Subject: FPV quadcopter for line crews, framework tender

Our electricity network needs a battery quadcopter, flown through goggles from the picture of a nose camera. Line crews will inspect towers with it and make short lifts of up to 4.5 kg, for example a coil of pilot line across a gorge.

We will tender for 500 a year and must guarantee spares for eight years. Whatever breaks or burns has to be something that the maker can build again or buy in a common size. Crews do crash: damage at one corner must not cost the whole frame, and a bent rotor or a dead board must be changeable at a depot with hand tools and a soldering iron.

It has to work with what we own: 10-inch propellers with a 5 mm bore; six-cell packs of 22.2 V, 6500 mAh and 0.9 kg, with XT60 plugs and 20 mm straps; goggles for analogue 5.8 GHz video; and hand controllers on 915 MHz. Loads hang under the middle on two loops of 20 mm webbing, fitted without tools.

Without its battery the craft should weigh 820 g. We want 20 minutes in the air without a load, and 90 km/h. It is stored with propellers fitted on a van shelf 600 mm square. Pilots set the camera by hand, anywhere from level to 35 degrees upward. Flights are in dry weather, in air up to 40 °C.

This is a middle-priced tool: good enough to last, and not so dear that losing one stops the work. The maker is a small machine shop that also assembles electronics. It has no source of carbon laminate, and these numbers won't pay for moulds.

Regards,
Network Operations, Purchasing

---

## What each rotor must lift

I expect about 0.94 kg for the craft. With the 0.9 kg pack and 4.5 kg of load that makes 6.34 kg, or 62 N: 15.6 N a rotor. Climbing and steering need a good margin, so I size for a peak of 25 N a rotor. I estimate that a three-blade 10 x 5 propeller gives this at 11,500 rpm.

Without a load each rotor carries 4.5 N. The ideal power for that through a 254 mm disc is 27 W, so about 54 W from the pack at 50% efficiency. Four rotors and about 10 W of electronics then draw 226 W, and 80% of the pack's 144 Wh lasts 31 minutes.

## Four discs on a 600 mm shelf

| Layout | At the brief's limits | Result |
|---|---|---|
| Six rotors | 23 mm between discs puts the motors at a 277 mm radius, 808 mm across | too big |
| Eight, in coaxial pairs | fits, but four more motors and propellers add about 430 g | too heavy |
| Four, in an X | 531 mm square | chosen |

The motors sit 196 mm from the middle. That leaves 23 mm between discs and about 11 mm from a disc to the nose. A longer arm would still fit the shelf, but it bends with the cube of its length.

## Arms without carbon

The clamp plates end 68 mm from the middle, so the thrust has a lever of 128 mm.

| Arm, 28 x 7 mm | Bend at 25 N | Mass |
|---|---|---|
| Solid phenolic laminate, 10 GPa | 2.2 mm | about 50 g |
| Solid aluminium | 0.3 mm | about 110 g |
| Aluminium hollowed from below | 0.6 mm | about 53 g |

The hollowed arm keeps a 1 mm skin on top, where the wires lie, and two rails that taper from 6 to 1.8 mm as the moment falls. Diagonal ribs resist twist. At the clamp's edge the stress is 3,200 N·mm × 4.0 / 455 mm⁴ = 28 MPa. Crashes therefore choose the alloy: the arm itself takes about 440 N at the motor in 7075 before it stays bent, and about 240 N in 6061.

A one-piece X would save joints, but one crash would scrap it. Four identical arms slide between two 2 mm plates instead. Each has two M3 clamp screws, a fork on a stack screw and a notch round a standoff's screw. A square key at the centre stops the roots.

The main plate has a 7 mm brace on each side. The sling loops pass round these. With the brace's ends held by the lobes, 22 N × 56 mm / 8 / 4.7 mm³ gives about 33 MPa. At the full 100 N of thrust that becomes 33 × 100 / 62 = 53 MPa, against about 276 MPa where 6061-T6 yields. The plate's edges would chafe the webbing, so each brace has a rounded PA12 cover, 2 mm thick and 40 mm long for the 20 mm loop. It slides on from outside and is glued, and its lips stand 2 mm past the brace's inner edge.

## A motor that can be taken apart

A sealed motor may leave the market within eight years. I buy the wound stator, in the common 2812 size, with bearings and magnets, and build the rest round them.

| Rotor axis | Needed | Available |
|---|---|---|
| Hover with 4.5 kg | 15.6/25 × 0.43 = 0.27 N·m, 31 A | 0.30 N·m at 35 A, but this hover only for about a minute |
| Peak | 0.43 N·m at 25 N | 0.43 N·m at 50 A |
| Thrust on the lower bearing | 25 N | about 70 N, a quarter of a 685's static rating |

The propeller is driven directly. The winding turns 1115 rpm/V, which is fast for this propeller, so the flight controller caps the output at about 63% to stay within 50 A. In fast flight that still allows 0.63 × 22.2 × 1115 = 15,600 rpm. A 5-inch pitch then advances at 119 km/h; a 4-inch pitch would give 95, too close to the target.

The bearings' outer rings are pressed in and the shaft slides. One screw from below frees bell and shaft together, and no fitting force crosses the balls.

## Heat, picture and radio in the body

Two boards stand on grommets in the common 30.5 mm pattern. At 35 A on all four channels I estimate a loss of 29 W. Two thermal pads, 552 mm² in all and 4.5 mm thick, pass it into the main plate for about 39 K. With the plate's own rise I allow 50 K.

The camera hangs between two side plates. Disc springs under its screws hold the tilt: the two guide screws alone give 2 × 50 N × 0.15 × 6 mm = 90 N·mm, against about 1 N·mm of weight. The slot's ends stop it at 0 and 40 degrees.

Both antennas sit on a nylon tail mount, clear of the metal frame. The 915 MHz dipole runs under the rear discs, about 16 mm below the blades.

Motor wires run along the arms under shrink sleeves. The battery leads are tied to a standoff; in flight they must also be held under a strap, clear of the blades. A strap can be forgotten, so this need is missed: a fixed holder on the top plate must keep plug and leads out of the blades' reach. Its place has to be worked out from the size of your packs and the length of their leads, which we still need from you. Camera, transmitter and receiver have plugs of 3, 5 and 4 pins, so none fits another's socket.

## Who makes what

| Pieces | Material | Process | What it asks of the shape |
|---|---|---|---|
| Arms | 7075-T6 | routed from 8 mm plate | pocket corners of 2.1 mm radius |
| Plates, camera cheeks | 6061-T6 | routed from 2 mm sheet | dog-bone slots for the tabs |
| Centre key | 6061-T6 | milled from bar | one pilot from each end |
| Motor base | 6061-T6 | turned, then milled | bearing seats open to the ends |
| Bell cap | 7075-T6 | turned, then milled | spigot and bore cut in one chucking |
| Rotor ring | steel S235 | turned from tube | plain bore |
| Shaft | stainless 420 | turned, hardened, ground | journal and cap seat ground in one holding |
| Shaft washer | brass C360 | turned | plain ring |
| Tail mount, brace covers | PA12 | sintered from powder | overhangs are free |
| Boards | FR4 | etched, reflowed | standard hole pattern |

Propellers, stators, magnets, bearings, standoffs, camera and radios are bought.

## Putting it together, and apart

Each motor is built, its bell balanced to G6.3, and screwed to its arm; the sleeve follows. The covers are glued to the main plate's braces. The key goes between the plates, with the stack screws left a turn loose. The arms slide in and are screwed. Then come standoffs, boards, tail, camera and top plate, and the propellers last.

To change an arm, the depot takes off the top plate, lifts the flight controller and unsolders three wires. Two clamp screws and one standoff screw come out, the stack screws are slackened, and the arm slides outward.

## Check against the request

| Target | Verdict |
|---|---|
| 4.5 kg, short lifts | missed with these stators: about 100 N of thrust against 62 N, but only for about a minute at a time; to be tested with larger ones |
| 820 g without battery | missed: about 941 g, before larger stators and stiffer arms |
| 20 minutes unloaded | to be tested: 31 estimated |
| 90 km/h | to be tested: propeller pitch allows 119 |
| 600 mm shelf | met: 531 mm |
| Camera, level to 35° | met: 0 to 40° |
| Air at 40 °C | to be tested: speed controller near 90 °C |
| Propellers, straps | met: 254 mm discs on 5 mm shafts; 21 mm slots for the 20 mm straps |
| Packs | not shown: voltage and plug match, but the pack's clearance from the blades has to be worked out from its size |
| Radios | not shown: both bands match, but the receiver must also use your hand controllers' protocol, which we need to know |
| Battery plug and leads clear of the blades | missed: only a strap holds them, until the top plate has its fixed holder |
| Slings | met: the loops pass round the braces by hand, at 53 of 276 MPa, and rounded covers keep the webbing off the braces' edges |
| A crash costs one corner only | to be tested: each arm comes off alone, but a hard knock may also bend the 2 mm plates, whose strength has to be worked out against the arm's 440 N |
| Depot repair | met: screws, ties and solder |
| Eight years of spares | to be tested: most pieces are built or of common sizes, but magnets and the boards' chips need a stock |
| Middle price, 500 a year | not costed: the shop's hours for 2,000 arms and 2,000 motors a year, and the price of the bought parts, have to be worked out before the tender |

Aluminium explains only part of the extra mass: carbon plates would save about 116 g × (1 − 1.6 / 2.7) = 47 g. The four motors with their propellers are the largest share, at about 430 g. Carbon would still leave 894 g, and the lift needs strong motors: can you accept 941 g, plus what larger stators and stiffer arms add?

The lift has a time limit. Hovering with 4.5 kg puts an estimated 60 W into each 36 g stator, which I expect it to bear for about a minute. After that a winding can burn out and drop the load, so the motors need a larger stator that gives 0.30 N·m continuously in 40 °C air: the 0.27 of this hover, and a tenth for its own weight and my estimates. Its size has to be worked out; its mass will also lower the arms' bending frequency. A slower winding would ease the controller's current, but not this heat.

The arm's bending frequency is about √(41,000 / 0.115) / 2π = 95 Hz, and an unloaded hover turns at 81 Hz. With 32 g more at each motor the arm falls to √(41,000 / 0.147) / 2π = 84 Hz and the hover rises to 81 × √(1.97 / 1.84) = 84 Hz, so the larger stators need stiffer arms, whose section has to be worked out from the stators' mass. Bells and propellers must stay balanced, and this needs a flight test.

The craft lands on its screw heads, has no fuse, and its open motors and boards suit dry weather only. After soldering, the depot must first power it through a current-limiting lead, so that a short cannot start a fire.

The model that follows doesn't contain these changes yet. We can't release it for building until the stators, the stiffer arms and the plug's holder are in it.

design.py (build123d, millimetres) builds the pieces and their assembly, and ends with product, the parts list, where each made piece names the folder of its shop programs. Its other words: bodies: what moves as one, the first standing still; joins: how the copies of a body hold; joints: a tree, each at 0 in the pose drawn; holds_by: the pair that keeps a setting, or hand, or load; stops: copies that meet at the end of a range; cables: drawn only; order: each copy with the way it comes from, and how far; show: about six seconds of the product at work; yearly: how many are made in a year; spec: the ratings, loads, sizes and flows of such a product; drives: what moves each axis; tools: tool points with their payload; balances: it walks, flies, swims or balances. Part 1 of 2:

FILE: design.py
"""Baikal-10: a 10-inch FPV quadcopter on a frame of flat plates, without its battery. The nose points to -y."""
import math

from build123d import *


UP = (Align.CENTER, Align.CENTER, Align.MIN)
DOWN = (Align.CENTER, Align.CENTER, Align.MAX)

# Layers of the frame, from the floor up
SCREW_HEAD = 3
PLATE_T, ARM_T = 2, 7
STANDOFF_AF, STANDOFF_L, STANDOFF_THREAD = 5.5, 35, 8
STANDOFF_CORNER = STANDOFF_AF / math.sqrt(3)
Z_LOWER = SCREW_HEAD
Z_ARM = Z_LOWER + PLATE_T
Z_MAIN = Z_ARM + ARM_T
Z_DECK = Z_MAIN + PLATE_T
Z_TOP = Z_DECK + STANDOFF_L
M2_HOLE, M3_HOLE, PRESS_NUT_HOLE, PRESS_NUT_D, PRESS_NUT_H = 2.2, 3.2, 4.2, 6.3, 1.5

# Arms, measured along their centre lines from the middle of the frame
ARM_ANGLES = (45, 135, 225, 315)
MOTOR_R, ARM_W, PAD_D, PAD_BLEND = 196, 28, 30, 20
ARM_BOLTS = (42, 58)
ARM_ROOT, MITRE_GAP = 7, 0.1  # the mitred roots meet under the stack
MOTOR_PCD, SHAFT_ROOM = 19, 9  # four M3 on the 19 mm motor pattern
POCKET_SPAN, RAIL_W, SKIN_T = (62, 181), (6, 1.8), 1  # hollow from below between two tapering rails
RIBS, RIB_W, POCKET_R = 4, 1.5, 2.1  # diagonal ribs against twist
RECESS_D, PAD_T = 26, 3  # the motor's screws lie in a recess
SPINE_W, RIM_W, ROOT_WINDOWS = 6.5, 1.6, ((9, 30), (36.5, 56))  # windows in the root
SLEEVE_FROM, SLEEVE_TO, SLEEVE_T = 80, 168, 0.5

# Plates
LOBE_W, LOBE_END, BRACE_X, BRACE_W = 30, 68, 56, 7
COVER_L, COVER_T, COVER_LIP, COVER_PLAY, COVER_R = 40, 2, 2, 0.2, 0.9  # covers keep the slings' webbing off the braces' edges
WINDOW_APEX_R, WINDOW_CORNER_R, CORNER_R = 8, 4, 3
BODY_HALF, BODY_REAR, REAR_HALF = 22, 68, 17.5
SHOULDER = BODY_HALF + LOBE_W / math.sqrt(2)  # where the lobes leave the body
KEY_W, PILOT_W, PILOT_H, PILOT_R, KEY_BORE, KEY_PLAY = 2 * ARM_ROOT, 10, 1.5, 2, 7, 0.1  # the centre key
EAR_R, DECK_NOTCH, TOP_NOTCH = 5.25, -63.5, -46
STACK = 30.5  # the 30.5 mm square M3 pattern of flight stacks
POST_X, POST_Y, NOSE_POST_Y, REAR_POST_X, REAR_POST_Y = STACK / 2, 32, -65.5, 13.75, 62.5
TOP_WINDOW, REAR_WINDOW, REAR_WINDOW_Y, TIE_HOLE = (24, 44), (20, 16), 43, 4
STRAP_SLOT, STRAP_X, STRAP_Y = (21, 2.5), 16.5, 13  # for 20 mm battery straps
BATTERY_PAD, BATTERY_PAD_Y = (20, 10, 3), 28.5  # two rubber pads hold the pack above the screws' heads

# Camera, in the 22 mm mini format, and the cheeks that carry it
CAMERA_W, CAMERA_Y, CAMERA_Z, CAMERA_BACK, CAMERA_FRONT = 22, -49, Z_DECK + STANDOFF_L / 2, 7, 6
LENS_D, LENS_L, LENS_FRONT, GLASS_D = 16, 7, 21.5, 11
TILT, TILT_MAX, GUIDE_R = 15, 40, 6  # the guide screw runs in a curved slot
CHEEK_FRONT, CHEEK_REAR, RELIEF_D, DOG_BONE_D, TAB_PLAY, TAB_SHORT = -61.5, -36, 2.2, 1.6, 0.08, 0.3
CHEEK_PINCH = 0.04  # each shoulder stands this far beyond the standoffs, so that the plates clamp the cheek
LOW_TAB, HIGH_TAB = (-49, 12), (-41, 5)  # middle and length
DISC_D, DISC_T, DISC_H = 5, 0.2, 0.3  # disc springs under the camera's screws keep its tilt
CAMERA_TAPPED = 4.5
CHEEK_X = (CAMERA_W + PLATE_T) / 2

# 2812 outrunner, heights above the arm
FOOT_D, FOOT_H, FOOT_BEVEL, SCALLOP_D, SCALLOP_AT = 30, 5, 2.5, 16, 16.5
SEAT_D, TUBE_D, TUBE_BORE = 15.5, 14, 9.5
STATOR_D, STATOR_H, STATOR_Z, TEETH, TOOTH_W, YOKE_D, SHOE_T, SLOT_GAP = 28, 12, 8.5, 12, 2.2, 17.2, 1, 1.6
STATOR_TOP = STATOR_Z + STATOR_H
BEARING_D, BEARING_H, BEARING_INNER, BEARING_GAP = 11, 5, 6.9, 0.2  # 685 ball bearing
BEARING_Z = (3, STATOR_TOP - BEARING_H)
BEARING_SEAT, JOURNAL_D = 10.99, 4.993  # N7 in the base; g5 on the shaft, which slides in and out by hand
POLES, MAGNET_W, AIR_GAP, GLUE = 14, 5, 0.25, 0.04
CAN_D, MAGNET_T, RING_Z, RING_H = 34, 1.4, 7.5, 15
RING_BORE = STATOR_D + 2 * (AIR_GAP + MAGNET_T)  # leaves the ring 1.35 of steel, which carries the magnets' flux below its knee
RING_TOP = RING_Z + RING_H
SPIGOT_H, SPIGOT_BORE, SPIGOT_PLAY, NOTCH_W = 7, 29, 0.02, MAGNET_W + 0.1
CAP_ROOF, CAP_RIM, CAP_TOP, RIM_BEVEL, BOSS_D, PROP_SEAT_D, SEAT_STEP = 23.5, 25, 27.5, 0.8, 10, 15, 0.5
SPOKES, SPOKE_W, VENT_FROM, VENT_TO, VENT_R = 6, 2.5, 8.5, 14.3, 1.6
SERRATIONS, SERRATION_DEPTH = 12, 0.3
SHAFT_D, SHAFT_TOP, SHAFT_THREAD, SHAFT_TAPPED = 5, 44.5, 10, 6.5
COLLAR_D, COLLAR_H, CAP_BORE, PRESS = 6.8, 1, 5.5, 0.03
WASHER_T, END_FLOAT, LEAD_IN = 1, 0.1, 0.3
SHAFT_FOOT = BEARING_Z[0] - END_FLOAT  # the washer seats on the shaft, so its screw can't preload the balls

# 10 x 5 inch three-blade propeller; heights above the underside of its hub
PROP_D, PROP_PITCH, BLADES = 254, 127, 3
HUB_D, HUB_H, HUB_BORE, ROOT_R = 17, 9, 5.1, 1
CORE_D, CORE_AT, CORE_DEPTH, CORE_TURN = 2.4, 5.6, 6.5, 70  # the hub is cored from below, between the blades' roots
EDGE_LAND, TIP_R = 0.7, 7
SPAR_Z, SPAR_AT, CONING = 3.8, 0.65, 1.5  # the sections sit on a straight, rising line, so that spinning offsets the thrust's bending
ROOT_ANGLE, ROOT_TWIST = 10, 0.42  # near the hub the blade angle is held to this, plus so much a mm
BLADE_ROWS = [  # radius, trailing edge, leading edge, thickness
    (5, -3.5, 5, 4.8), (13, -7, 9.5, 4), (21, -9, 12.5, 3.3), (32, -10, 14.5, 2.7), (45, -10.5, 15, 2.4), (60, -9.5, 14, 2.1),
    (77, -8, 12, 1.8), (94, -6.5, 10, 1.5), (111, -5.5, 8, 1.3), (128, -4, 6, 1.1)]
# Rear left, rear right, front right, front left: where the first blade points, and +1 for anticlockwise
BLADE_ANGLES, SPINS = (26.5, 36, 86.5, 90), (-1, 1, -1, 1)

# Board stack on silicone grommets
BOARD_T, BOARD_HOLE, BOARD_R, NUT_H, STACK_SCREW = 1.6, 4, 3, 2.4, 35
GROMMET_D, GROMMET_H, GROMMET_FOOT = 6.5, 7.5, 3  # as squeezed, from 8
Z_GROMMET = Z_DECK + PRESS_NUT_H
Z_ESC = Z_GROMMET + GROMMET_FOOT
Z_FC = Z_ESC + GROMMET_H
ESC_SIZE, ESC_Y, FC_SIZE = (46, 44), 1.5, (42, 39)
PHASE_X, PHASE_PITCH, PHASE_HOLE, BATTERY_HOLE = 20.9, 3.9, 1.8, 4
PLUS_PAD, MINUS_PAD, BATTERY_LAND, CAP_HOLE_Y = (0, 20), (9, 20), (6, 5.8), 22  # 3 mm between the poles
GAP_PAD, GAP_PAD_X = (12, 23, Z_ESC - Z_DECK), 13  # as squeezed, from 5: they lead the transistors' heat into the frame
SOCKET_DEPTH, SOCKET_H, PLUG_GRIP, SOCKET_SETBACK = 4.25, 2.9, 1.8, 0.7  # JST SH, 1 mm pitch
LINK_X, CAMERA_SOCKET_X, VIDEO_SOCKET, RADIO_SOCKET = -4, 7.5, (6, 16), (6, 10.5)
USB_X, USB_PEGS, PEG_HOLE = -17.3, (2.605, 2.89), 0.65  # USB-C socket and its two locating pegs
CAPACITOR_D, CAPACITOR_H, CAPACITOR_Z, LEG_PITCH, LEG_D = 12.5, 20, Z_ESC + BOARD_T + 2.2, 5, 0.6

# Video transmitter on the 20 mm square M2 pattern
VTX_Y, VTX_SIZE, VTX_HOLES, VTX_T, SPACER_H, SINK_H = 45.5, 26, 20, 1.2, 3, 5
Z_VTX = Z_DECK + SPACER_H

# Tail mount, heights above the deck
TAIL_W, TAIL_WALL, TAIL_FLOOR, TAIL_H, TAIL_END, SOCK_D, SOCK_PLAY = 22, 2.5, 2, 13, 102.5, 9.2, 0.4
TAIL_FRONT = 59.5  # the walls run on past the standoffs
CRUSH_D, CRUSH_L, CRUSH_AT, CRUSH = 1.6, 9, (6, 29), 0.05  # crush ribs in the socks grip the standoffs
SMA_Y, SMA_Z, ANTENNA_LEAN, SHELF_L, SHELF_T, SMA_D = 97, 16, 20, 12, 3, 6.35  # SMA, 1/4-36
SMA_THREAD, SMA_NUT_H, SMA_BODY, SMA_FERRULE, SMA_PLAY, JAW_H = 7.5, 2.5, 8, 10, 0.2, 3.5
ANTENNA_L, RADOME_D, RADOME_H, STEM_D = 66, 20, 16, 4
DIPOLE_Y, DIPOLE_Z, DIPOLE_L, DIPOLE_HUB, CLIP_W, CLIP_MOUTH = 108.5, 9, 142, 5, 5, 4.4
CLIP_ROOT, CLIP_TIP = 2.4, 1  # the clips' arms taper
DIPOLE_TIE_X, TIE_SLOT = 4.2, (3.2, 1.6)  # a cable tie beside each clip binds the dipole to its saddle
RECEIVER, RECEIVER_Y, TAPE_T = (12, 20, 4), 78, 1

# XT60 battery plug, hanging unplugged; for flight its leads bend up to the pack and go under a strap, clear of the blades
XT60, XT60_CAP_L, XT60_PITCH = (16, 16, 8), 5, 7.2
LEAD_X, LEAD_Z, TIE_W, TIE_T = (5.6, 10), Z_DECK + 12, 2.5, 0.8  # the leads are tied to a standoff
XT60_AT, XT60_TURN, XT60_RISE = (63, 61, Z_DECK + 12), 23, 35
PHASE_WIRE, BATTERY_WIRE, SIGNAL_WIRE = 2.3, 4.3, 0.8  # 18, 12 and 30 AWG


def polar(radius, angle):
    return radius * math.cos(math.radians(angle)), radius * math.sin(math.radians(angle))


def both_sides(points):
    """A closed outline from its half on the +x side."""
    return [*points, *((-x, y) for x, y in reversed(points))]


def corners_at(sketch, *points):
    """The corners of a sketch nearest to these points and to their mirror images across x = 0."""
    return [sketch.vertices().sort_by_distance((s * x, y, 0))[0] for x, y in points for s in (1, -1)]


STACK_POINTS = [(x * STACK / 2, y * STACK / 2) for x in (1, -1) for y in (1, -1)]
BOLT_POINTS = [polar(r, a) for a in ARM_ANGLES for r in ARM_BOLTS]
MIDDLE_POSTS = [(x * POST_X, y * POST_Y) for x in (1, -1) for y in (1, -1)]
NOSE_POSTS = [(x * POST_X, NOSE_POST_Y) for x in (1, -1)]
REAR_POSTS = [(x * REAR_POST_X, REAR_POST_Y) for x in (1, -1)]
VTX_POINTS = [(x * VTX_HOLES / 2, VTX_Y + y * VTX_HOLES / 2) for x in (1, -1) for y in (1, -1)]
MOTOR_HOLES = [polar(MOTOR_PCD / 2, a) for a in (45, 135, 225, 315)]
CAPACITOR_AT = Vector(-POST_X, POST_Y, CAPACITOR_Z) + polar((STANDOFF_AF + CAPACITOR_D) / 2, -30)  # against a flat of the standoff


# ---------------------------------------------------------------- frame

def arm_pockets():
    """The bays between an arm's rails and its zigzag of ribs."""
    start, end = (Vector(x, ARM_W / 2 - rail) for x, rail in zip(POCKET_SPAN, RAIL_W))
    along_rail = [start + (end - start) * k / RIBS for k in range(RIBS + 1)]
    zigzag = [Vector(point.X, (-1) ** k * point.Y) for k, point in enumerate(along_rail)]
    with BuildSketch() as pockets:
        Polygon((start.X, -start.Y), (end.X, -end.Y), (end.X, end.Y), (start.X, start.Y), align=None)
        for a, b in zip(zigzag, zigzag[1:]):
            SlotCenterPoint((a + b) / 2, b, RIB_W, mode=Mode.SUBTRACT)
        offset(amount=-POCKET_R)
        offset(amount=POCKET_R)
    return pockets.sketch


def root_windows():
    (a, b), (c, d) = ROOT_WINDOWS
    spine, rim, rail = SPINE_W / 2, ARM_W / 2 - RIM_W, ARM_W / 2 - RAIL_W[0]
    with BuildSketch() as windows:
        Polygon((a, spine), (b, spine), (b, rim), (a + rim - spine, rim), align=None)
        Polygon((c, spine), (d, spine), (d, rail), (c, rim), align=None)
        fillet(windows.vertices(), POCKET_R)
        mirror(about=Plane.XZ)
    return windows.sketch


def make_arm():
    half, pockets, windows = ARM_W / 2, arm_pockets(), root_windows()
    notch_along, notch_across = (POST_Y + POST_X) / math.sqrt(2), (POST_Y - POST_X) / math.sqrt(2)
    with BuildPart() as arm:
        with BuildSketch() as outline:
            side = [(ARM_ROOT, MITRE_GAP - ARM_ROOT), (half + MITRE_GAP, -half), (MOTOR_R, -half)]
            Polygon(*side, *((x, -y) for x, y in reversed(side)), align=None)
            with Locations((MOTOR_R, 0)):
                Circle(PAD_D / 2)
            fillet(outline.vertices().filter_by(lambda v: MOTOR_R - PAD_D / 2 < v.X < MOTOR_R), PAD_BLEND)
            with Locations((notch_along, half), (notch_along, -half)):  # a standoff's screw keys the root
                SlotCenterToCenter(2 * (half - notch_across), M3_HOLE, rotation=90, mode=Mode.SUBTRACT)
            SlotCenterToCenter(STACK * math.sqrt(2), M3_HOLE, mode=Mode.SUBTRACT)  # the fork slides onto the stack's screw
            chamfer(outline.vertices().group_by(Axis.X)[0].filter_by(lambda v: abs(v.Y) < M3_HOLE), 2 * LEAD_IN)
            add(windows, mode=Mode.SUBTRACT)
        extrude(amount=ARM_T)
        extrude(pockets, amount=ARM_T - SKIN_T, dir=(0, 0, 1), mode=Mode.SUBTRACT)
        with Locations((MOTOR_R, 0)):
            Cylinder(RECESS_D / 2, ARM_T - PAD_T, align=UP, mode=Mode.SUBTRACT)
        with Locations(*((r, 0) for r in ARM_BOLTS)):
            Hole(M3_HOLE / 2)
        with Locations((MOTOR_R, 0)):
            Hole(SHAFT_ROOM / 2)
            with Locations(*MOTOR_HOLES):
                Hole(M3_HOLE / 2)
    return arm.part


LOBE_REACH, LOBE_APEX = LOBE_END * math.sqrt(2), LOBE_W / math.sqrt(2)  # where a lobe's end and its sides cross the axes
LOBE_TIP = [(BRACE_X, LOBE_REACH - BRACE_X), ((LOBE_REACH - LOBE_APEX) / 2, (LOBE_REACH + LOBE_APEX) / 2)]


def cross():
    """The middle of the main plate: a lobe over each arm root, and a brace on each side."""
    side, inner = LOBE_APEX, BRACE_X - BRACE_W
    quarter = [*LOBE_TIP, (BODY_HALF, SHOULDER)]
    with BuildSketch() as sketch:
        Polygon(*both_sides([*((x, -y) for x, y in reversed(quarter)), *quarter]), align=None)
        fillet(sketch.vertices().filter_by(lambda v: abs(v.X) > BODY_HALF + 1), CORNER_R)
        for s in (1, -1):
            Polygon((s * side, 0), (s * inner, s * (side - inner)), (s * inner, s * (inner - side)), align=None, mode=Mode.SUBTRACT)
        fillet(corners_at(sketch, (side, 0)), WINDOW_APEX_R)
        fillet(corners_at(sketch, (inner, inner - side), (inner, side - inner)), WINDOW_CORNER_R)
    return sketch.sketch


def body_outline(notch):
    """The long body: two round ears at the nose with the camera's notch between them, and a tapered rear."""
    with BuildSketch() as sketch:
        Polygon(*both_sides([(POST_X - EAR_R, notch), (POST_X - EAR_R, NOSE_POST_Y), (POST_X + EAR_R, NOSE_POST_Y),
                             (BODY_HALF, -SHOULDER), (BODY_HALF, SHOULDER), (REAR_HALF, BODY_REAR)]), align=None)
        with Locations(*NOSE_POSTS):
            Circle(EAR_R)
        fillet(corners_at(sketch, (POST_X - EAR_R, notch)), min(CORNER_R, notch - NOSE_POST_Y - LEAD_IN))
        fillet(corners_at(sketch, (REAR_HALF, BODY_REAR)), CORNER_R)
    return sketch.sketch


def tab_slots(middle, length):
    """Snug dog-bone slots for the tabs of both cheeks."""
    size, inset = (PLATE_T + TAB_PLAY, length + TAB_PLAY), DOG_BONE_D / 2
    with BuildSketch() as sketch:
        with Locations((CHEEK_X, middle), (-CHEEK_X, middle)):
            Rectangle(*size)
            with GridLocations(size[0], size[1] - inset, 2, 2):
                Circle(DOG_BONE_D / 2)
    return sketch.sketch


def make_lower_plate():
    """A plain X under the arms' roots."""
    lobe = [(BRACE_X, BRACE_X - LOBE_APEX), *LOBE_TIP]
    half = [(0, -LOBE_APEX), *((x, -y) for x, y in reversed(lobe)), (LOBE_APEX, 0), *lobe]
    with BuildPart() as plate:
        with BuildSketch() as outline:
            Polygon(*half, *((-x, -y) for x, y in half), align=None)
            fillet(outline.vertices().filter_by(lambda v: math.hypot(v.X, v.Y) > LOBE_W), CORNER_R)
            fillet(outline.vertices().filter_by(lambda v: math.hypot(v.X, v.Y) < LOBE_W), WINDOW_APEX_R)
            RectangleRounded(PILOT_W, PILOT_W, PILOT_R, rotation=45, mode=Mode.SUBTRACT)
        extrude(amount=PLATE_T)
        with Locations(*STACK_POINTS, *BOLT_POINTS, *MIDDLE_POSTS):
            Hole(M3_HOLE / 2)
    return plate.part


def make_centre_key():
    """Its square pilots locate and clock the two clamp plates and hold them apart."""
    with BuildPart() as key:
        with BuildSketch():
            RectangleRounded(KEY_W - KEY_PLAY, KEY_W - KEY_PLAY, PILOT_R)
        extrude(amount=ARM_T)
        with BuildSketch(Plane.XY.offset(-PILOT_H)):
            RectangleRounded(PILOT_W - KEY_PLAY, PILOT_W - KEY_PLAY, PILOT_R)
        extrude(amount=ARM_T + 2 * PILOT_H)
        levels = key.edges().group_by(Axis.Z)
        chamfer(levels[0] + levels[-1], LEAD_IN)
        Hole(KEY_BORE / 2)
    return key.part


def make_main_plate():
    lobes, body, slots = cross(), body_outline(DECK_NOTCH), tab_slots(*LOW_TAB)
    with BuildPart() as plate:
        with BuildSketch() as outline:
            add(lobes)
            add(body)
            fillet(corners_at(outline, (BODY_HALF, SHOULDER), (BODY_HALF, -SHOULDER)), CORNER_R)
            add(slots, mode=Mode.SUBTRACT)
            RectangleRounded(PILOT_W, PILOT_W, PILOT_R, rotation=45, mode=Mode.SUBTRACT)
        extrude(amount=PLATE_T)
        with Locations(*MIDDLE_POSTS, *NOSE_POSTS, *REAR_POSTS):
            Hole(M3_HOLE / 2)
        with Locations(*BOLT_POINTS, *STACK_POINTS):
            Hole(PRESS_NUT_HOLE / 2)
        with Locations(*VTX_POINTS):
            Hole(M2_HOLE / 2)
    return plate.part


def make_brace_cover():
    """Slides over a brace from outside. Lying flat: its x is the craft's x, its y the height above the deck."""
    lip, back, floor = BRACE_X - BRACE_W - COVER_LIP, BRACE_X + COVER_T, -PLATE_T - COVER_PLAY
    with BuildPart() as cover:
        with BuildSketch() as section:
            Polygon((lip, 0), (BRACE_X, 0), (BRACE_X, floor), (lip, floor), (lip, floor - COVER_T), (back, floor - COVER_T), (back, COVER_T), (lip, COVER_T), align=None)
            corners = section.vertices().group_by(Axis.X)
            fillet(corners[0] + corners[-1], COVER_R)
        extrude(amount=COVER_L / 2, both=True)
    return cover.part


def make_top_plate():
    body, slots = body_outline(TOP_NOTCH), tab_slots(*HIGH_TAB)
    with BuildPart() as plate:
        with BuildSketch():
            add(body)
            add(slots, mode=Mode.SUBTRACT)
            RectangleRounded(*TOP_WINDOW, CORNER_R, mode=Mode.SUBTRACT)
            with Locations((0, REAR_WINDOW_Y)):
                RectangleRounded(*REAR_WINDOW, CORNER_R, mode=Mode.SUBTRACT)
            with GridLocations(2 * STRAP_X, 2 * STRAP_Y, 2, 2):
                SlotOverall(*STRAP_SLOT, rotation=90, mode=Mode.SUBTRACT)
        extrude(amount=PLATE_T)
        with Locations(*MIDDLE_POSTS, *NOSE_POSTS, *REAR_POSTS):
            Hole(M3_HOLE / 2)
        with Locations((0, REAR_POST_Y)):
            Hole(TIE_HOLE / 2)
    return plate.part


def make_cheek():
    """Camera side plate, lying flat: its x is the craft's y, its y the height above the deck."""
    pivot, middle, length = (CAMERA_Y, CAMERA_Z - Z_DECK), (CHEEK_FRONT + CHEEK_REAR) / 2, CHEEK_REAR - CHEEK_FRONT
    slack = math.degrees((M2_HOLE - 2) / 2 / GUIDE_R)
    with BuildPart() as cheek:
        with BuildSketch():
            with Locations((middle, STANDOFF_L / 2)):
                Rectangle(length, STANDOFF_L + 2 * CHEEK_PINCH)
            for (at, tab), root in ((LOW_TAB, -CHEEK_PINCH), (HIGH_TAB, STANDOFF_L + CHEEK_PINCH)):
                with Locations((at, root)):
                    Rectangle(tab, 2 * (PLATE_T - TAB_SHORT))
                    with GridLocations(tab + RELIEF_D, 0, 2, 1):  # reliefs let the shoulders seat
                        Circle(RELIEF_D / 2, mode=Mode.SUBTRACT)
            with Locations((middle, STANDOFF_L - 8)):  # lightening window
                SlotOverall(length - 8, 6, mode=Mode.SUBTRACT)
            with BuildLine(mode=Mode.PRIVATE) as guide:
                CenterArc(pivot, GUIDE_R, -90 - slack, 2 * slack - TILT_MAX)
            SlotArc(guide.edge(), M2_HOLE, mode=Mode.SUBTRACT)
        extrude(amount=PLATE_T)
        with Locations(pivot):
            Hole(M2_HOLE / 2)
    return cheek.part


SHELF = Plane(origin=(0, SMA_Y, SMA_Z), x_dir=(1, 0, 0), z_dir=(0, *polar(1, 90 - ANTENNA_LEAN)))


def crush_rib():
    """A small upright spindle, whose cones lead the standoff in."""
    section = turned([(0, -CRUSH_L / 2), (CRUSH_D / 4, -CRUSH_L / 2), (CRUSH_D / 2, -CRUSH_L / 3), (CRUSH_D / 2, CRUSH_L / 3), (CRUSH_D / 4, CRUSH_L / 2), (0, CRUSH_L / 2)])
    with BuildPart() as rib:
        revolve(section, Axis.Z)
    return rib.part


def make_tail_mount():
    """Slides over the rear standoffs; a channel for the receiver, a shelf for the video antenna, a saddle and two clips for the dipole."""
    inside, seat, rib = TAIL_W - 2 * TAIL_WALL, DIPOLE_HUB / 2 + 0.05, crush_rib()
    on_shelf = lambda y, z: tuple(SHELF.from_local_coords((0, y, z)))[1:]
    front, rear = on_shelf(-SHELF_L / 2, 0), on_shelf(SHELF_L / 2, 0)
    with BuildPart() as mount:
        with BuildSketch(Plane.YZ):
            Polygon((REAR_POST_Y, 0), (TAIL_END, 0), rear, front, (front[0] - 8, TAIL_H), (REAR_POST_Y, TAIL_H), align=None)
        extrude(amount=TAIL_W / 2, both=True)
        with BuildSketch(Plane.YZ):
            Polygon((REAR_POST_Y, TAIL_FLOOR), (TAIL_END + 5, TAIL_FLOOR), on_shelf(SHELF_L, -SHELF_T), on_shelf(-SHELF_L / 2, -SHELF_T),
                    front, (REAR_POST_Y, front[1]), align=None)
        extrude(amount=inside / 2, both=True, mode=Mode.SUBTRACT)
        with BuildSketch(SHELF.offset(-SHELF_T)):  # two jaws keep the socket's square body from turning
            Rectangle(inside, SHELF_L)
            Rectangle(SMA_BODY + SMA_PLAY, SHELF_L, mode=Mode.SUBTRACT)
        extrude(amount=-JAW_H)
        with BuildSketch(SHELF):  # the socket slides in from the front
            with Locations((0, -SHELF_L / 2)):
                SlotCenterToCenter(SHELF_L, SMA_D + SMA_PLAY, rotation=90)
        extrude(amount=-SHELF_T - 1, mode=Mode.SUBTRACT)
        with Locations((0, (TAIL_END + DIPOLE_Y) / 2 - 1)):
            Box(TAIL_W, DIPOLE_Y - TAIL_END + 2, TAIL_FLOOR, align=UP)
        for x in (-TAIL_W / 2, TAIL_W / 2 - CLIP_W):
            with BuildSketch(Plane.YZ.offset(x)):
                with Locations((DIPOLE_Y, 0)):
                    Polygon(*both_sides([(seat + CLIP_ROOT, 0), (seat + CLIP_ROOT, TAIL_FLOOR), (seat + CLIP_TIP, DIPOLE_Z + 3)]), align=None)
                with Locations((DIPOLE_Y, DIPOLE_Z)):
                    Circle(seat, mode=Mode.SUBTRACT)
                    Rectangle(2 * seat, DIPOLE_Z - TAIL_FLOOR, align=(Align.CENTER, Align.MAX), mode=Mode.SUBTRACT)
                    Polygon(*both_sides([(CLIP_MOUTH / 2, 0), (CLIP_MOUTH / 2, 1.8), (seat + 0.2, 3)]), align=None, mode=Mode.SUBTRACT)
                with Locations((DIPOLE_Y, 0)):
                    Rectangle(CLIP_MOUTH / 2, DIPOLE_Z - DIPOLE_HUB / 2, align=(Align.CENTER, Align.MIN))
            extrude(amount=CLIP_W)
        with Locations((DIPOLE_TIE_X, DIPOLE_Y), (-DIPOLE_TIE_X, DIPOLE_Y)):
            Box(TIE_SLOT[0], DIPOLE_HUB, DIPOLE_Z - DIPOLE_HUB / 2, align=UP)
            with Locations((0, -(DIPOLE_HUB + TIE_SLOT[1]) / 2)):
                Box(*TIE_SLOT, TAIL_FLOOR, align=UP, mode=Mode.SUBTRACT)
        with Locations(*((s * (inside / 2 + REAR_POST_X) / 2, (TAIL_FRONT + BODY_REAR) / 2) for s in (1, -1))):
            Box(REAR_POST_X - inside / 2, BODY_REAR - TAIL_FRONT, TAIL_H, align=UP)
        with Locations(*REAR_POSTS):
            Cylinder(SOCK_D / 2, STANDOFF_L, align=UP)
        with BuildSketch():
            with Locations(*REAR_POSTS):
                RegularPolygon((STANDOFF_AF + SOCK_PLAY) / 2, 6, major_radius=False)
        extrude(amount=STANDOFF_L, mode=Mode.SUBTRACT)
        with Locations(*((x, y, z) for x, y in REAR_POSTS for z in CRUSH_AT)), PolarLocations((STANDOFF_AF + CRUSH_D) / 2 - CRUSH, 3, 90):
            add(rib)
    return mount.part


# ---------------------------------------------------------------- motor and propeller

def turned(profile):
    """The half section of a round piece, from its (radius, height) corners."""
    with BuildSketch(Plane.XZ) as section:
        Polygon(*profile, align=None)
    return section.sketch


BASE_OUTSIDE = [(TUBE_D / 2 - LEAD_IN, STATOR_TOP), (TUBE_D / 2, STATOR_TOP - LEAD_IN), (TUBE_D / 2, STATOR_Z), (SEAT_D / 2, STATOR_Z), (SEAT_D / 2, FOOT_H),
                (FOOT_D / 2 - FOOT_BEVEL, FOOT_H), (FOOT_D / 2, FOOT_H - FOOT_BEVEL), (FOOT_D / 2, 0)]
BASE_UPPER_SEAT = [(BEARING_SEAT / 2 + LEAD_IN, STATOR_TOP), (BEARING_SEAT / 2, STATOR_TOP - LEAD_IN), (BEARING_SEAT / 2, BEARING_Z[1]), (TUBE_BORE / 2, BEARING_Z[1])]
BASE_LOWER_SEAT = [(BEARING_SEAT / 2 + LEAD_IN, 0), (BEARING_SEAT / 2, LEAD_IN), (BEARING_SEAT / 2, BEARING_Z[0] + BEARING_H), (TUBE_BORE / 2, BEARING_Z[0] + BEARING_H)]


def make_motor_base():
    section = turned([*BASE_OUTSIDE, *BASE_LOWER_SEAT, *reversed(BASE_UPPER_SEAT)])
    with BuildPart() as base:
        revolve(section, Axis.Z)
        with PolarLocations(SCALLOP_AT, 4):
            Cylinder(SCALLOP_D / 2, FOOT_H, align=UP, mode=Mode.SUBTRACT)
        with Locations(*MOTOR_HOLES):
            Cylinder(1.5, FOOT_H, align=UP, mode=Mode.SUBTRACT)
    return base.part


def make_stator():
    with BuildPart() as stator:
        with BuildSketch(Plane.XY.offset(STATOR_Z)):
            Circle(STATOR_D / 2)
            Circle(STATOR_D / 2 - SHOE_T, mode=Mode.SUBTRACT)
            with PolarLocations(STATOR_D / 2, TEETH, 180 / TEETH):
                Rectangle(4 * SHOE_T, SLOT_GAP, mode=Mode.SUBTRACT)
            with PolarLocations(0, TEETH):
                Rectangle((STATOR_D - SHOE_T) / 2, TOOTH_W, align=(Align.MIN, Align.CENTER))
            Circle(YOKE_D / 2)
            Circle((TUBE_D + GLUE) / 2, mode=Mode.SUBTRACT)
        extrude(amount=STATOR_H)
    return stator.part


TAIL_R, TAIL_Z = 11.5, 5.2  # where the winding's three tails end


def make_winding():
    with BuildPart() as coil:
        for radius, width, overhang in ((8.9, 4.4, 2), (12.6, 6.2, 2.5)):
            with BuildSketch(Plane.YZ.offset(radius)):
                with Locations((0, STATOR_Z + STATOR_H / 2)):
                    RectangleRounded(width, STATOR_H + 2 * overhang, overhang - 0.3)
        loft()
        with Locations((0, 0, STATOR_Z)):
            Box(STATOR_D, TOOTH_W, STATOR_H, align=UP, mode=Mode.SUBTRACT)
    with BuildPart() as winding:
        with PolarLocations(0, TEETH):
            add(coil.part)
        with BuildSketch(Plane.XY.offset(5.9)):  # the jumpers between the coils
            Circle(10.5)
            Circle(8.3, mode=Mode.SUBTRACT)
        extrude(amount=1.3)
        with BuildSketch(Plane.YZ.offset(-TAIL_R)):
            with Locations(*((k * (PHASE_WIRE + 0.1), TAIL_Z) for k in (-1, 0, 1))):
                Circle(0.9)
        extrude(amount=2)
    return winding.part


def ring(outside, bore, height, edge=0):
    with BuildPart() as piece:
        Cylinder(outside / 2, height, align=UP)
        Hole(bore / 2)
        if edge:
            chamfer(piece.edges().filter_by(GeomType.CIRCLE), edge)
    return piece.part


def make_bearing_inner():
    return ring(BEARING_INNER, SHAFT_D, BEARING_H, edge=0.15)


def make_bearing_outer():
    return ring(BEARING_D, BEARING_INNER + 2 * BEARING_GAP, BEARING_H, edge=0.15)


def make_rotor_ring():
    with BuildPart() as can:
        with Locations((0, 0, RING_Z)):
            Cylinder(CAN_D / 2, RING_H, align=UP)
            Cylinder(RING_BORE / 2, RING_H, align=UP, mode=Mode.SUBTRACT)
        chamfer(can.edges().filter_by(GeomType.CIRCLE).group_by(Axis.Z)[-1].sort_by(SortBy.RADIUS)[0], LEAD_IN)
        with Locations((0, 0, RING_Z)):  # lead-in for the magnets
            Cone(RING_BORE / 2 + LEAD_IN, RING_BORE / 2, STATOR_Z - RING_Z, align=UP, mode=Mode.SUBTRACT)
    return can.part


def make_magnet():
    with BuildPart() as magnet:
        with BuildSketch(Plane.XY.offset(STATOR_Z)):
            Circle((RING_BORE - GLUE) / 2)
            Circle(STATOR_D / 2 + AIR_GAP, mode=Mode.SUBTRACT)
            Rectangle(RING_BORE, MAGNET_W, align=(Align.MIN, Align.CENTER), mode=Mode.INTERSECT)
        extrude(amount=STATOR_H)
    return magnet.part


SPIGOT_Z, SPIGOT_D, BOSS_Z = RING_TOP - SPIGOT_H, RING_BORE - SPIGOT_PLAY, STATOR_TOP + COLLAR_H
CAP_DOME = [(PROP_SEAT_D / 2, CAP_TOP), (PROP_SEAT_D / 2, CAP_TOP - SEAT_STEP), (SPIGOT_BORE / 2, CAP_RIM), (CAN_D / 2 - RIM_BEVEL, CAP_RIM), (CAN_D / 2, CAP_RIM - RIM_BEVEL)]
CAP_SPIGOT = [(SPIGOT_D / 2, SPIGOT_Z), (SPIGOT_D / 2, RING_TOP), (CAN_D / 2, RING_TOP)]


def cap_vents():
    with BuildSketch() as vents:
        Circle(VENT_TO)
        Circle(VENT_FROM, mode=Mode.SUBTRACT)
        with PolarLocations(0, SPOKES):
            Rectangle(CAN_D, SPOKE_W, align=(Align.MIN, Align.CENTER), mode=Mode.SUBTRACT)
        fillet(vents.vertices(), VENT_R)
    return vents.sketch


def make_bell_cap():
    section, vents = turned([*CAP_DOME, *reversed(CAP_SPIGOT), (SPIGOT_BORE / 2, SPIGOT_Z), (SPIGOT_BORE / 2, CAP_ROOF), (BOSS_D / 2, CAP_ROOF),
                             (BOSS_D / 2, BOSS_Z), (CAP_BORE / 2 + 0.2, BOSS_Z), (CAP_BORE / 2, BOSS_Z + 0.2), (CAP_BORE / 2, CAP_TOP)]), cap_vents()
    with BuildPart() as cap:
        revolve(section, Axis.Z)
        extrude(vents, amount=CAP_TOP, mode=Mode.SUBTRACT)
        with PolarLocations(RING_BORE / 2, POLES):  # the fingers left between these notches space the magnets and keep them upright
            Box(6, NOTCH_W, STATOR_TOP, align=UP, mode=Mode.SUBTRACT)
        with Locations((0, 0, CAP_TOP)), PolarLocations(0, SERRATIONS // 2, angular_range=180):  # serrations bite into the propeller's hub
            Box(PROP_SEAT_D + 1, SERRATION_DEPTH * math.sqrt(2), SERRATION_DEPTH * math.sqrt(2), rotation=(45, 0, 0), mode=Mode.SUBTRACT)
    return cap.part


def make_balancing_putty():
    """A dab inside the cap; the balancing machine gives its place and weight for each bell."""
    section = turned([(SPIGOT_BORE / 2, CAP_ROOF), (SPIGOT_BORE / 2 - 1, CAP_ROOF), (SPIGOT_BORE / 2 - 0.6, CAP_ROOF - 2), (SPIGOT_BORE / 2, CAP_ROOF - 2.5)])
    with BuildPart() as putty:
        revolve(section, Axis.Z, 15)
    return putty.part


SHAFT_SEAT_D = CAP_BORE + PRESS
SHAFT_UPPER = [(SHAFT_D / 2 - 0.6, SHAFT_TOP), (SHAFT_D / 2, SHAFT_TOP - 0.6), (SHAFT_D / 2, CAP_TOP - 0.5), (SHAFT_SEAT_D / 2, CAP_TOP - 1),
               (SHAFT_SEAT_D / 2, BOSS_Z), (COLLAR_D / 2, BOSS_Z)]
SHAFT_LOWER = [(JOURNAL_D / 2 - LEAD_IN, SHAFT_FOOT), (JOURNAL_D / 2, SHAFT_FOOT + LEAD_IN), (JOURNAL_D / 2, STATOR_TOP), (COLLAR_D / 2, STATOR_TOP)]


def make_shaft():
    section = turned([(0, SHAFT_TOP), *SHAFT_UPPER, *reversed(SHAFT_LOWER), (0, SHAFT_FOOT)])
    with BuildPart() as shaft:
        revolve(section, Axis.Z)
        with Locations((0, 0, SHAFT_FOOT)):
            Cylinder(1.5, SHAFT_TAPPED, align=UP, mode=Mode.SUBTRACT)
            Cylinder(1.25, SHAFT_TAPPED + 2, align=UP, mode=Mode.SUBTRACT)
    return shaft.part


def make_shaft_washer():
    return ring(COLLAR_D, M3_HOLE, WASHER_T)


def chord_height(radius, trail, lead, y):
    """The height of a blade's chord at y."""
    angle = min(math.atan(PROP_PITCH / (2 * math.pi * radius)), math.radians(ROOT_ANGLE + ROOT_TWIST * radius))
    return SPAR_Z + radius * math.tan(math.radians(CONING)) + (y - trail - SPAR_AT * (lead - trail)) * math.tan(angle)


def make_propeller(spin):
    """spin +1 lifts when it turns anticlockwise, seen from above."""
    with BuildPart() as blade:
        for radius, trail, lead, thickness in BLADE_ROWS:
            back, face = [], []
            for s in (0, 0.2, 0.4, 0.6, 0.75, 0.9, 1):
                swell = (thickness - EDGE_LAND) * (s / 0.65) ** 1.3 * ((1 - s) / 0.35) ** 0.7
                y = trail + s * (lead - trail)
                z = chord_height(radius, trail, lead, y)
                back.append((y, z + EDGE_LAND / 2 + 0.85 * swell))
                face.append((y, z - EDGE_LAND / 2 - 0.15 * swell))
            with BuildSketch(Plane.YZ.offset(radius)):
                with BuildLine():
                    Spline(*back)
                    Line(back[-1], face[-1])
                    Spline(*reversed(face))
                    Line(face[0], back[0])
                make_face()
        loft()
        with BuildSketch() as tip:  # the tip is rounded on its leading side
            Polygon((0, -20), (PROP_D / 2, -20), (PROP_D / 2, 5.5), (0, 40), align=None)
            fillet(tip.vertices().sort_by_distance((PROP_D / 2, 0, 0))[0], TIP_R)
        extrude(amount=2 * HUB_H, both=True, mode=Mode.INTERSECT)
    with BuildPart() as propeller:
        Cylinder(HUB_D / 2, HUB_H, align=UP)
        with PolarLocations(0, BLADES):
            add(blade.part)
        fillet(propeller.edges(Select.NEW), ROOT_R)
        chamfer(propeller.faces().filter_by(Plane.XY).sort_by(Axis.Z)[-1].edges(), LEAD_IN)
        Hole(HUB_BORE / 2)
        with PolarLocations(CORE_AT, BLADES, CORE_TURN):
            Cone(CORE_D / 2, CORE_D / 2 - 0.1, CORE_DEPTH, align=UP, mode=Mode.SUBTRACT)
        if spin < 0:
            mirror(about=Plane.XZ, mode=Mode.REPLACE)
    return propeller.part


def make_propeller_ccw():
    return make_propeller(1)


def make_propeller_cw():
    return make_propeller(-1)


# ---------------------------------------------------------------- boards

def board(size, y=0):
    with BuildPart() as pcb:
        with BuildSketch():
            with Locations((0, y)):
                RectangleRounded(*size, BOARD_R)
        extrude(amount=BOARD_T)
        with Locations(*STACK_POINTS):
            Hole(BOARD_HOLE / 2)
    return pcb.part


CAPACITOR_HOLES, LEG_HOLE = [(CAPACITOR_AT.X + s * LEG_PITCH / 2, CAP_HOLE_Y) for s in (1, -1)], 0.9


def make_speed_controller():
    blank = board(ESC_SIZE, ESC_Y)
    with BuildPart() as pcb:
        add(blank)
        with Locations(*CAPACITOR_HOLES):
            Hole(LEG_HOLE / 2)
        with Locations(PLUS_PAD, MINUS_PAD):
            Hole(BATTERY_HOLE / 2)
        with GridLocations(2 * PHASE_X, PHASE_PITCH, 2, 6):
            Hole(PHASE_HOLE / 2)
    return pcb.part


def make_flight_controller():
    blank = board(FC_SIZE)
    with BuildPart() as pcb:
        add(blank)
        with Locations(*((USB_X + USB_PEGS[0], s * USB_PEGS[1]) for s in (1, -1))):
            Hole(PEG_HOLE / 2)
    return pcb.part


# ---------------------------------------------------------------- bought parts

def make_cap_screw(d, length):
    """ISO 4762."""
    head, key = {2: (3.8, 1.5), 3: (5.5, 2.5)}[d]
    with BuildPart() as screw:
        Cylinder(head / 2, d, align=UP)
        chamfer(screw.edges().sort_by(Axis.Z)[-1], d / 12)
        Cylinder(d / 2, length, align=DOWN)
        with BuildSketch(Plane.XY.offset(d)):
            RegularPolygon(key / 2, 6, major_radius=False)
        extrude(amount=-0.55 * d, mode=Mode.SUBTRACT)
    return screw.part


def make_button_screw(length):
    """ISO 7380, M3."""
    with BuildPart() as screw:
        with BuildSketch(Plane.XZ):
            with BuildLine():
                Polyline((1.3, 1.65), (0, 1.65), (0, -length), (1.5, -length), (1.5, 0), (2.85, 0), (2.85, 0.3))
                RadiusArc((2.85, 0.3), (1.3, 1.65), -3)
            make_face()
        revolve(axis=Axis.Z)
        with BuildSketch(Plane.XY.offset(1.65)):
            RegularPolygon(1, 6, major_radius=False)
        extrude(amount=-1.1, mode=Mode.SUBTRACT)
    return screw.part


def make_nut(d, flats, height, collar=0, flange=0):
    """A hexagon nut; with the collar of a nylon insert, and a flange."""
    with BuildPart() as nut:
        with BuildSketch():
            RegularPolygon(flats / 2, 6, major_radius=False)
        extrude(amount=height)
        if collar:
            Cylinder(0.46 * flats, height + collar, align=UP)
            fillet(nut.edges().sort_by(Axis.Z)[-1], collar / 3)
        if flange:
            Cylinder(flange / 2, 1, align=UP)
        Hole(d / 2)
    return nut.part


def make_press_nut():
    """Self-clinching, M3."""
    with BuildPart() as nut:
        Cylinder(PRESS_NUT_D / 2, PRESS_NUT_H, align=UP)
        Cylinder(PRESS_NUT_HOLE / 2, 0.9, align=DOWN)
        Hole(1.5)
    return nut.part


def make_standoff():
    with BuildPart() as post:
        with BuildSketch():
            RegularPolygon(STANDOFF_AF / 2, 6, major_radius=False)
        extrude(amount=STANDOFF_L)
        chamfer(post.edges().filter_by(Plane.XY), LEAD_IN)
        for end in (Plane.XY, Plane(origin=(0, 0, STANDOFF_L), z_dir=(0, 0, -1))):
            with Locations(end):
                Cylinder(1.5, STANDOFF_THREAD, align=UP, mode=Mode.SUBTRACT)
                Cylinder(1.25, STANDOFF_THREAD + 2, align=UP, mode=Mode.SUBTRACT)
    return post.part


def make_disc_spring():
    """As fitted, half way to flat."""
    section = turned([(M2_HOLE / 2, DISC_H), (M2_HOLE / 2, DISC_H - DISC_T), (DISC_D / 2 - DISC_T, 0), (DISC_D / 2, 0), (DISC_D / 2, DISC_T), (M2_HOLE / 2 + DISC_T, DISC_H)])
    with BuildPart() as disc:
        revolve(section, Axis.Z)
    return disc.part


def make_grommet():
    top = GROMMET_FOOT + BOARD_T
    section = turned([(1.5, 0), (GROMMET_D / 2, 0), (GROMMET_D / 2, GROMMET_FOOT), (BOARD_HOLE / 2, GROMMET_FOOT), (BOARD_HOLE / 2, top),
                      (GROMMET_D / 2, top), (GROMMET_D / 2 - 0.5, GROMMET_H), (1.5, GROMMET_H)])
    with BuildPart() as grommet:
        revolve(section, Axis.Z)
    return grommet.part


def make_sleeve():
    """Heat-shrink tube, drawn tight over the arm and its three wires."""
    crown = [(ARM_W / 2 - PRESS, PRESS), (ARM_W / 2 - PRESS, ARM_T), (1.5 * PHASE_WIRE + 0.4, ARM_T + PHASE_WIRE + 0.2)]
    with BuildPart() as sleeve:
        with BuildSketch(Plane.YZ.offset(SLEEVE_FROM)):
            Polygon(*both_sides(crown), align=None)
            offset(amount=SLEEVE_T)
            Polygon(*both_sides(crown), align=None, mode=Mode.SUBTRACT)
        extrude(amount=SLEEVE_TO - SLEEVE_FROM)
    return sleeve.part


def make_camera():
    """About its pivot, looking along -y."""
    with BuildPart() as camera:
        with BuildSketch(Plane.XZ.offset(-CAMERA_BACK)):
            RectangleRounded(CAMERA_W, CAMERA_W, 2)
        extrude(amount=CAMERA_BACK + CAMERA_FRONT)
        with Locations(Plane.XZ):
            Cylinder(7.5, CAMERA_FRONT + 4, align=UP)
            Cylinder(6, LENS_FRONT - LENS_L, align=UP)
        with Locations(Plane.XZ.offset(LENS_FRONT)):
            Cylinder(LENS_D / 2, LENS_L, align=DOWN)
            chamfer(camera.edges().filter_by(GeomType.CIRCLE).filter_by(lambda e: abs(e.radius - LENS_D / 2) < 0.01), 1)
            Cylinder(GLASS_D / 2, 1.5, align=DOWN, mode=Mode.SUBTRACT)
        with Locations((0, CAMERA_BACK, 6)):  # socket of the lead
            Box(7, 4, 3.5)
        with Locations(*((s * CAMERA_W / 2, 0, z) for s in (1, -1) for z in (0, -GUIDE_R))):
            Cylinder(1, 2 * CAMERA_TAPPED, rotation=(0, 90, 0), mode=Mode.SUBTRACT)
    return camera.part


def make_lens():
    with BuildPart() as lens:
        with BuildSketch():
            with BuildLine():
                Polyline((0, -LENS_FRONT), (0, 1.5 - LENS_FRONT), (GLASS_D / 2, 1.5 - LENS_FRONT), (GLASS_D / 2, 1 - LENS_FRONT))
                TangentArc((0, -LENS_FRONT), (GLASS_D / 2, 1 - LENS_FRONT), tangent=(1, 0))
            make_face()
        revolve(axis=Axis.Y)
    return lens.part


VTX_SOCKET, VTX_COAX = (-3.5, 10.5), (4, 4.5)  # on the transmitter: x and y of the lead's socket, x and height of the MMCX socket


def make_transmitter():
    with BuildPart() as vtx:
        with BuildSketch():
            RectangleRounded(VTX_SIZE, VTX_SIZE, 3)
        extrude(amount=VTX_T)
        Box(VTX_SIZE - 2, 14, VTX_T + SINK_H, align=UP)
        with Locations((0, 0, VTX_T + 2)), GridLocations(3, 0, 7, 1):
            Box(1.6, 14, SINK_H, align=UP, mode=Mode.SUBTRACT)
        with Locations(VTX_SOCKET):
            Box(7, SOCKET_H, VTX_T + SOCKET_DEPTH, align=UP)
        with Locations((VTX_COAX[0], VTX_SIZE / 2 - 2.5)):
            Box(4, 5, VTX_COAX[1] + 2, align=UP)
        with GridLocations(VTX_HOLES, VTX_HOLES, 2, 2):
            Hole(M2_HOLE / 2)
    return vtx.part


def make_block(size, radius):
    with BuildPart() as block:
        Box(*size, align=UP)
        fillet(block.edges().filter_by(Axis.Y if size[2] > 2 * radius else Axis.Z), radius)
    return block.part


def make_pad(size):
    with BuildPart() as pad:
        with BuildSketch():
            RectangleRounded(*size[:2], 2)
        extrude(amount=size[2])
    return pad.part


def make_sma_socket():
    """Right-angle bulkhead socket; z = 0 is the top of the shelf."""
    with BuildPart() as socket:
        with Locations((0, 0, -SHELF_T)):
            Cylinder(SMA_D / 2, SHELF_T + SMA_THREAD, align=UP)
            Box(SMA_BODY, SMA_BODY, SMA_BODY, align=DOWN)
        with Locations(Plane.XZ), Locations((0, -SHELF_T - SMA_BODY / 2)):
            Cylinder(1.7, SMA_FERRULE, align=UP)
    return socket.part


def make_antenna_stem():
    foot = SMA_NUT_H + 0.5
    with BuildPart() as stem:
        with BuildSketch(Plane.XY.offset(foot)):
            RegularPolygon(4, 6, major_radius=False)
        extrude(amount=8)
        with Locations((0, 0, foot + 8)):
            Cone(3.3, STEM_D / 2, 10, align=UP)
            Cylinder(STEM_D / 2, ANTENNA_L - RADOME_H - foot - 8, align=UP)
        Cylinder(SMA_D / 2, SMA_THREAD, align=UP, mode=Mode.SUBTRACT)
    return stem.part


def make_radome():
    with BuildPart() as radome:
        with Locations((0, 0, ANTENNA_L)):
            Cylinder(RADOME_D / 2, RADOME_H, align=DOWN)
        fillet(radome.edges().sort_by(Axis.Z)[-1], 5)
        fillet(radome.edges().sort_by(Axis.Z)[0], 6)
    return radome.part


def make_dipole():
    """915 MHz T antenna along x: a moulded hub, two wires and their end caps."""
    half = [(DIPOLE_HUB / 2, TAIL_W / 2 + 1), (1, TAIL_W / 2 + 5), (1, DIPOLE_L / 2 - 15), (1.6, DIPOLE_L / 2 - 15), (1.6, DIPOLE_L / 2 - 0.6), (1, DIPOLE_L / 2), (0, DIPOLE_L / 2)]
    with BuildPart() as dipole:
        with BuildSketch():
            Polygon(*both_sides([(x, r) for r, x in reversed(half)]), align=None)
        revolve(axis=Axis.X)
        with Locations(Plane.XZ):
            Cylinder(1.5, 4, align=UP)
    return dipole.part


def xt60_section(inset=0):
    """Across an XT60 plug: a flat side at plus, two bevels at minus."""
    w, h, bevel = XT60[1] / 2 - inset, XT60[2] / 2 - inset, 2.5 - inset / 2
    return [(w, -h), (w, h), (bevel - w, h), (-w, h - bevel), (-w, bevel - h), (bevel - w, -h)]


def make_xt60():
    """Mouth toward +x."""
    with BuildPart() as plug:
        with BuildSketch(Plane.YZ):
            Polygon(*xt60_section(), align=None)
        extrude(amount=XT60[0])
        with BuildSketch(Plane.YZ.offset(XT60[0])):
            Polygon(*xt60_section(0.8), align=None)
            with GridLocations(XT60_PITCH, 0, 2, 1):
                Circle(1.75, mode=Mode.SUBTRACT)
        extrude(amount=-8, mode=Mode.SUBTRACT)
        with Locations((4, 0, 0)), Locations((0, 0, XT60[2] / 2), (0, 0, -XT60[2] / 2)), GridLocations(2, 0, 3, 1):
            Box(1, 9, 0.8, mode=Mode.SUBTRACT)
    return plug.part


def make_xt60_cap():
    with BuildPart() as cap:
        with BuildSketch(Plane.YZ):
            Polygon(*xt60_section(), align=None)
            with GridLocations(XT60_PITCH, 0, 2, 1):
                Circle(BATTERY_WIRE / 2 + 0.2, mode=Mode.SUBTRACT)
        extrude(amount=-XT60_CAP_L)
    return cap.part


def make_capacitor():
    """Standing behind the stack, its short legs bent forward into the speed controller; drawn in place."""
    x, y, z = CAPACITOR_AT
    with BuildPart() as capacitor:
        with Locations(CAPACITOR_AT):
            Cylinder(CAPACITOR_D / 2, CAPACITOR_H, align=UP)
        fillet(capacitor.edges().filter_by(GeomType.CIRCLE), 0.8)
        for leg_x, hole_y in CAPACITOR_HOLES:
            with BuildLine() as leg:
                FilletPolyline((leg_x, y, z + 1), (leg_x, y, z - 1.2), (leg_x, hole_y, z - 1.2), (leg_x, hole_y, Z_ESC - 1), radius=0.8)
            with BuildSketch(Plane.XY.offset(z + 1)):
                with Locations((leg_x, y)):
                    Circle(LEG_D / 2)
            sweep(path=leg.wire())
    return capacitor.part

def make_cable_tie():
    """Round the capacitor and the standoff beside it; drawn in place but for its height."""
    post, (x, y, _) = (-POST_X, POST_Y), CAPACITOR_AT
    with BuildSketch() as held:
        with Locations((x, y)):
            Circle(CAPACITOR_D / 2)
        with Locations(post):
            Circle(STANDOFF_CORNER)
        make_hull()
    with BuildPart() as tie:
        with BuildSketch():
            add(held.sketch)
            offset(amount=TIE_T)
            with Locations((x, y + CAPACITOR_D / 2 + 1.8)):
                Rectangle(4, 3.4)
            add(held.sketch, mode=Mode.SUBTRACT)
        extrude(amount=TIE_W)
    return tie.part


def make_lead_tie():
    """Slantwise round both battery leads and the standoff that they pass; drawn in place."""
    slant = Plane(origin=(0, POST_Y, LEAD_Z), x_dir=(1, 0, 0), z_dir=(0, -1, 1))
    with BuildSketch() as held:
        for x, d in ((POST_X, 2 * STANDOFF_CORNER), (LEAD_X[0], BATTERY_WIRE + TIE_T)):
            with Locations((x, 0)), GridLocations(0, d * (math.sqrt(2) - 1) + TIE_W, 1, 2):
                Circle(d / 2)
        make_hull()
    with BuildPart() as tie:
        with BuildSketch(slant):
            add(held.sketch)
            offset(amount=TIE_T)
            with Locations((POST_X + STANDOFF_CORNER + 1.8, 0)):
                Rectangle(3.4, 4)
            add(held.sketch, mode=Mode.SUBTRACT)
        extrude(amount=TIE_W / 2, both=True)
    return tie.part


def make_dipole_tie():
    """Over the dipole's hub and under its saddle, with its head below."""
    with BuildSketch() as held:
        Circle(DIPOLE_HUB / 2)
        Rectangle(DIPOLE_HUB, DIPOLE_Z, align=(Align.CENTER, Align.MAX))
    with BuildPart() as tie:
        with BuildSketch(Plane.YZ):
            add(held.sketch)
            offset(amount=TIE_T)
            with Locations((0, -DIPOLE_Z - 1.8)):
                Rectangle(4, 3.4)
            add(held.sketch, mode=Mode.SUBTRACT)
        extrude(amount=TIE_W / 2, both=True)
    return tie.part


def make_socket(pins):
    """JST SH socket with its mouth at y = 0, facing -y."""
    with BuildPart() as socket:
        Box(pins + 2, SOCKET_DEPTH, SOCKET_H, align=(Align.CENTER, Align.MIN, Align.CENTER))
        Box(pins + 0.8, 6.4, 2, mode=Mode.SUBTRACT)
    return socket.part


def make_plug(pins):
    with BuildPart() as plug:
        Box(pins + 0.8 + PRESS, 3.2, 2, align=(Align.CENTER, Align.MIN, Align.CENTER))
        Box(pins + 2, PLUG_GRIP, 2.6, align=(Align.CENTER, Align.MAX, Align.CENTER))
    return plug.part


# ---------------------------------------------------------------- places

FLIP = Rot(180, 0, 0)
ARMS = [Rot(0, 0, a) * Pos(0, 0, Z_ARM) for a in ARM_ANGLES]
MOTORS = [arm * Pos(MOTOR_R, 0, ARM_T) for arm in ARMS]
ROTORS = [Pos(motor.position) * Rot(0, 0, a) for motor, a in zip(MOTORS, BLADE_ANGLES)]
CAMERA = Pos(0, CAMERA_Y, CAMERA_Z) * Rot(-TILT, 0, 0)
CAMERA_SCREWS = [CAMERA * Pos(s * (CAMERA_W / 2 + PLATE_T), 0, z) * Rot(0, s * 90, 0) for s in (1, -1) for z in (0, -GUIDE_R)]
ANTENNA = Pos(0, 0, Z_DECK) * SHELF.location
PLUG = Pos(XT60_AT) * Rot(0, 0, XT60_TURN) * Rot(0, -XT60_RISE, 0)
LINK_SOCKETS = [Pos(LINK_X, y + SOCKET_SETBACK, z + BOARD_T + SOCKET_H / 2) for y, z in ((ESC_Y - ESC_SIZE[1] / 2, Z_ESC), (-FC_SIZE[1] / 2, Z_FC))]
CAMERA_SOCKET = Pos(CAMERA_SOCKET_X, SOCKET_SETBACK - FC_SIZE[1] / 2, Z_FC + BOARD_T + SOCKET_H / 2)
VIDEO_PORT, RADIO_PORT = (Pos(x, y, Z_FC + BOARD_T + SOCKET_DEPTH) * Rot(-90, 0, 0) for x, y in (VIDEO_SOCKET, RADIO_SOCKET))
Z_RECEIVER = Z_DECK + TAIL_FLOOR + TAPE_T

if __name__ == "__main__":
    arm, cheek, standoff, sleeve, cover = make_arm(), make_cheek(), make_standoff(), make_sleeve(), make_brace_cover()
    base, stator, winding, inner, outer = make_motor_base(), make_stator(), make_winding(), make_bearing_inner(), make_bearing_outer()
    can, magnet, cap, shaft, shaft_washer = make_rotor_ring(), make_magnet(), make_bell_cap(), make_shaft(), make_shaft_washer()
    ccw, cw, prop_nut = make_propeller_ccw(), make_propeller_cw(), make_nut(5, 8, 5, collar=2.1, flange=11.8)
    m3 = {length: make_cap_screw(3, length) for length in (8, 14, 16, STACK_SCREW)}
    m2 = {length: make_cap_screw(2, length) for length in (6, 10)}
    button = {length: make_button_screw(length) for length in (6, 8)}
    press_nut, m3_locknut, m2_nut = make_press_nut(), make_nut(3, 5.5, NUT_H, collar=1.6), make_nut(2, 4, 1.6, collar=0.6)
    m3_washer, disc_spring, spacer, grommet = ring(7, M3_HOLE, 0.5), make_disc_spring(), ring(4, M2_HOLE, SPACER_H), make_grommet()
    socket, plug = ({pins: make(pins) for pins in (3, 4, 5, 8)} for make in (make_socket, make_plug))
    putty, gap_pad, battery_pad, dipole_tie = make_balancing_putty(), make_pad(GAP_PAD), make_pad(BATTERY_PAD), make_dipole_tie()
    assembly = Compound(children=[
        Pos(0, 0, Z_LOWER) * make_lower_plate(),  # Lower plate-1
        *[place * arm for place in ARMS],  # Arm
        *[place * sleeve for place in ARMS],  # Arm sleeve
        Pos(0, 0, Z_ARM) * Rot(0, 0, 45) * make_centre_key(),  # Centre key-1
        Pos(0, 0, Z_MAIN) * make_main_plate(),  # Main plate-1
        *[Pos(0, 0, Z_DECK) * Rot(0, 0, a) * Plane.XZ.location * cover for a in (0, 180)],  # Brace cover
        *[Pos(x, y, Z_DECK) * press_nut for x, y in BOLT_POINTS + STACK_POINTS],  # Press nut
        *[Pos(x, y, Z_LOWER) * FLIP * m3[14] for x, y in BOLT_POINTS],  # Arm screw
        *[Pos(x, y, Z_DECK) * standoff for x, y in MIDDLE_POSTS + NOSE_POSTS + REAR_POSTS],  # Standoff
        *[Pos(x, y, Z_LOWER) * FLIP * m3[16] for x, y in MIDDLE_POSTS],  # Root screw
        *[Pos(x, y, Z_MAIN) * FLIP * button[8] for x, y in NOSE_POSTS + REAR_POSTS],  # Deck screw
        Pos(0, 0, Z_TOP) * make_top_plate(),  # Top plate-1
        *[Pos(x, y, Z_TOP + PLATE_T) * m3_washer for x, y in MIDDLE_POSTS],  # Top washer
        *[Pos(x, y, Z_TOP + PLATE_T + 0.5) * button[8] for x, y in MIDDLE_POSTS],  # Bright top screw
        *[Pos(x, y, Z_TOP + PLATE_T) * button[8] for x, y in NOSE_POSTS + REAR_POSTS],  # Black top screw
        *[Pos(0, s * BATTERY_PAD_Y, Z_TOP + PLATE_T) * battery_pad for s in (1, -1)],  # Battery pad
        *[place * base for place in MOTORS],  # Motor base
        *[place * Pos(x, y, -PAD_T) * FLIP * m3[8] for place in MOTORS for x, y in MOTOR_HOLES],  # Motor screw
        *[place * stator for place in MOTORS],  # Stator
        *[place * winding for place in MOTORS],  # Winding
        *[place * Pos(0, 0, z) * outer for place in MOTORS for z in BEARING_Z],  # Bearing outer ring
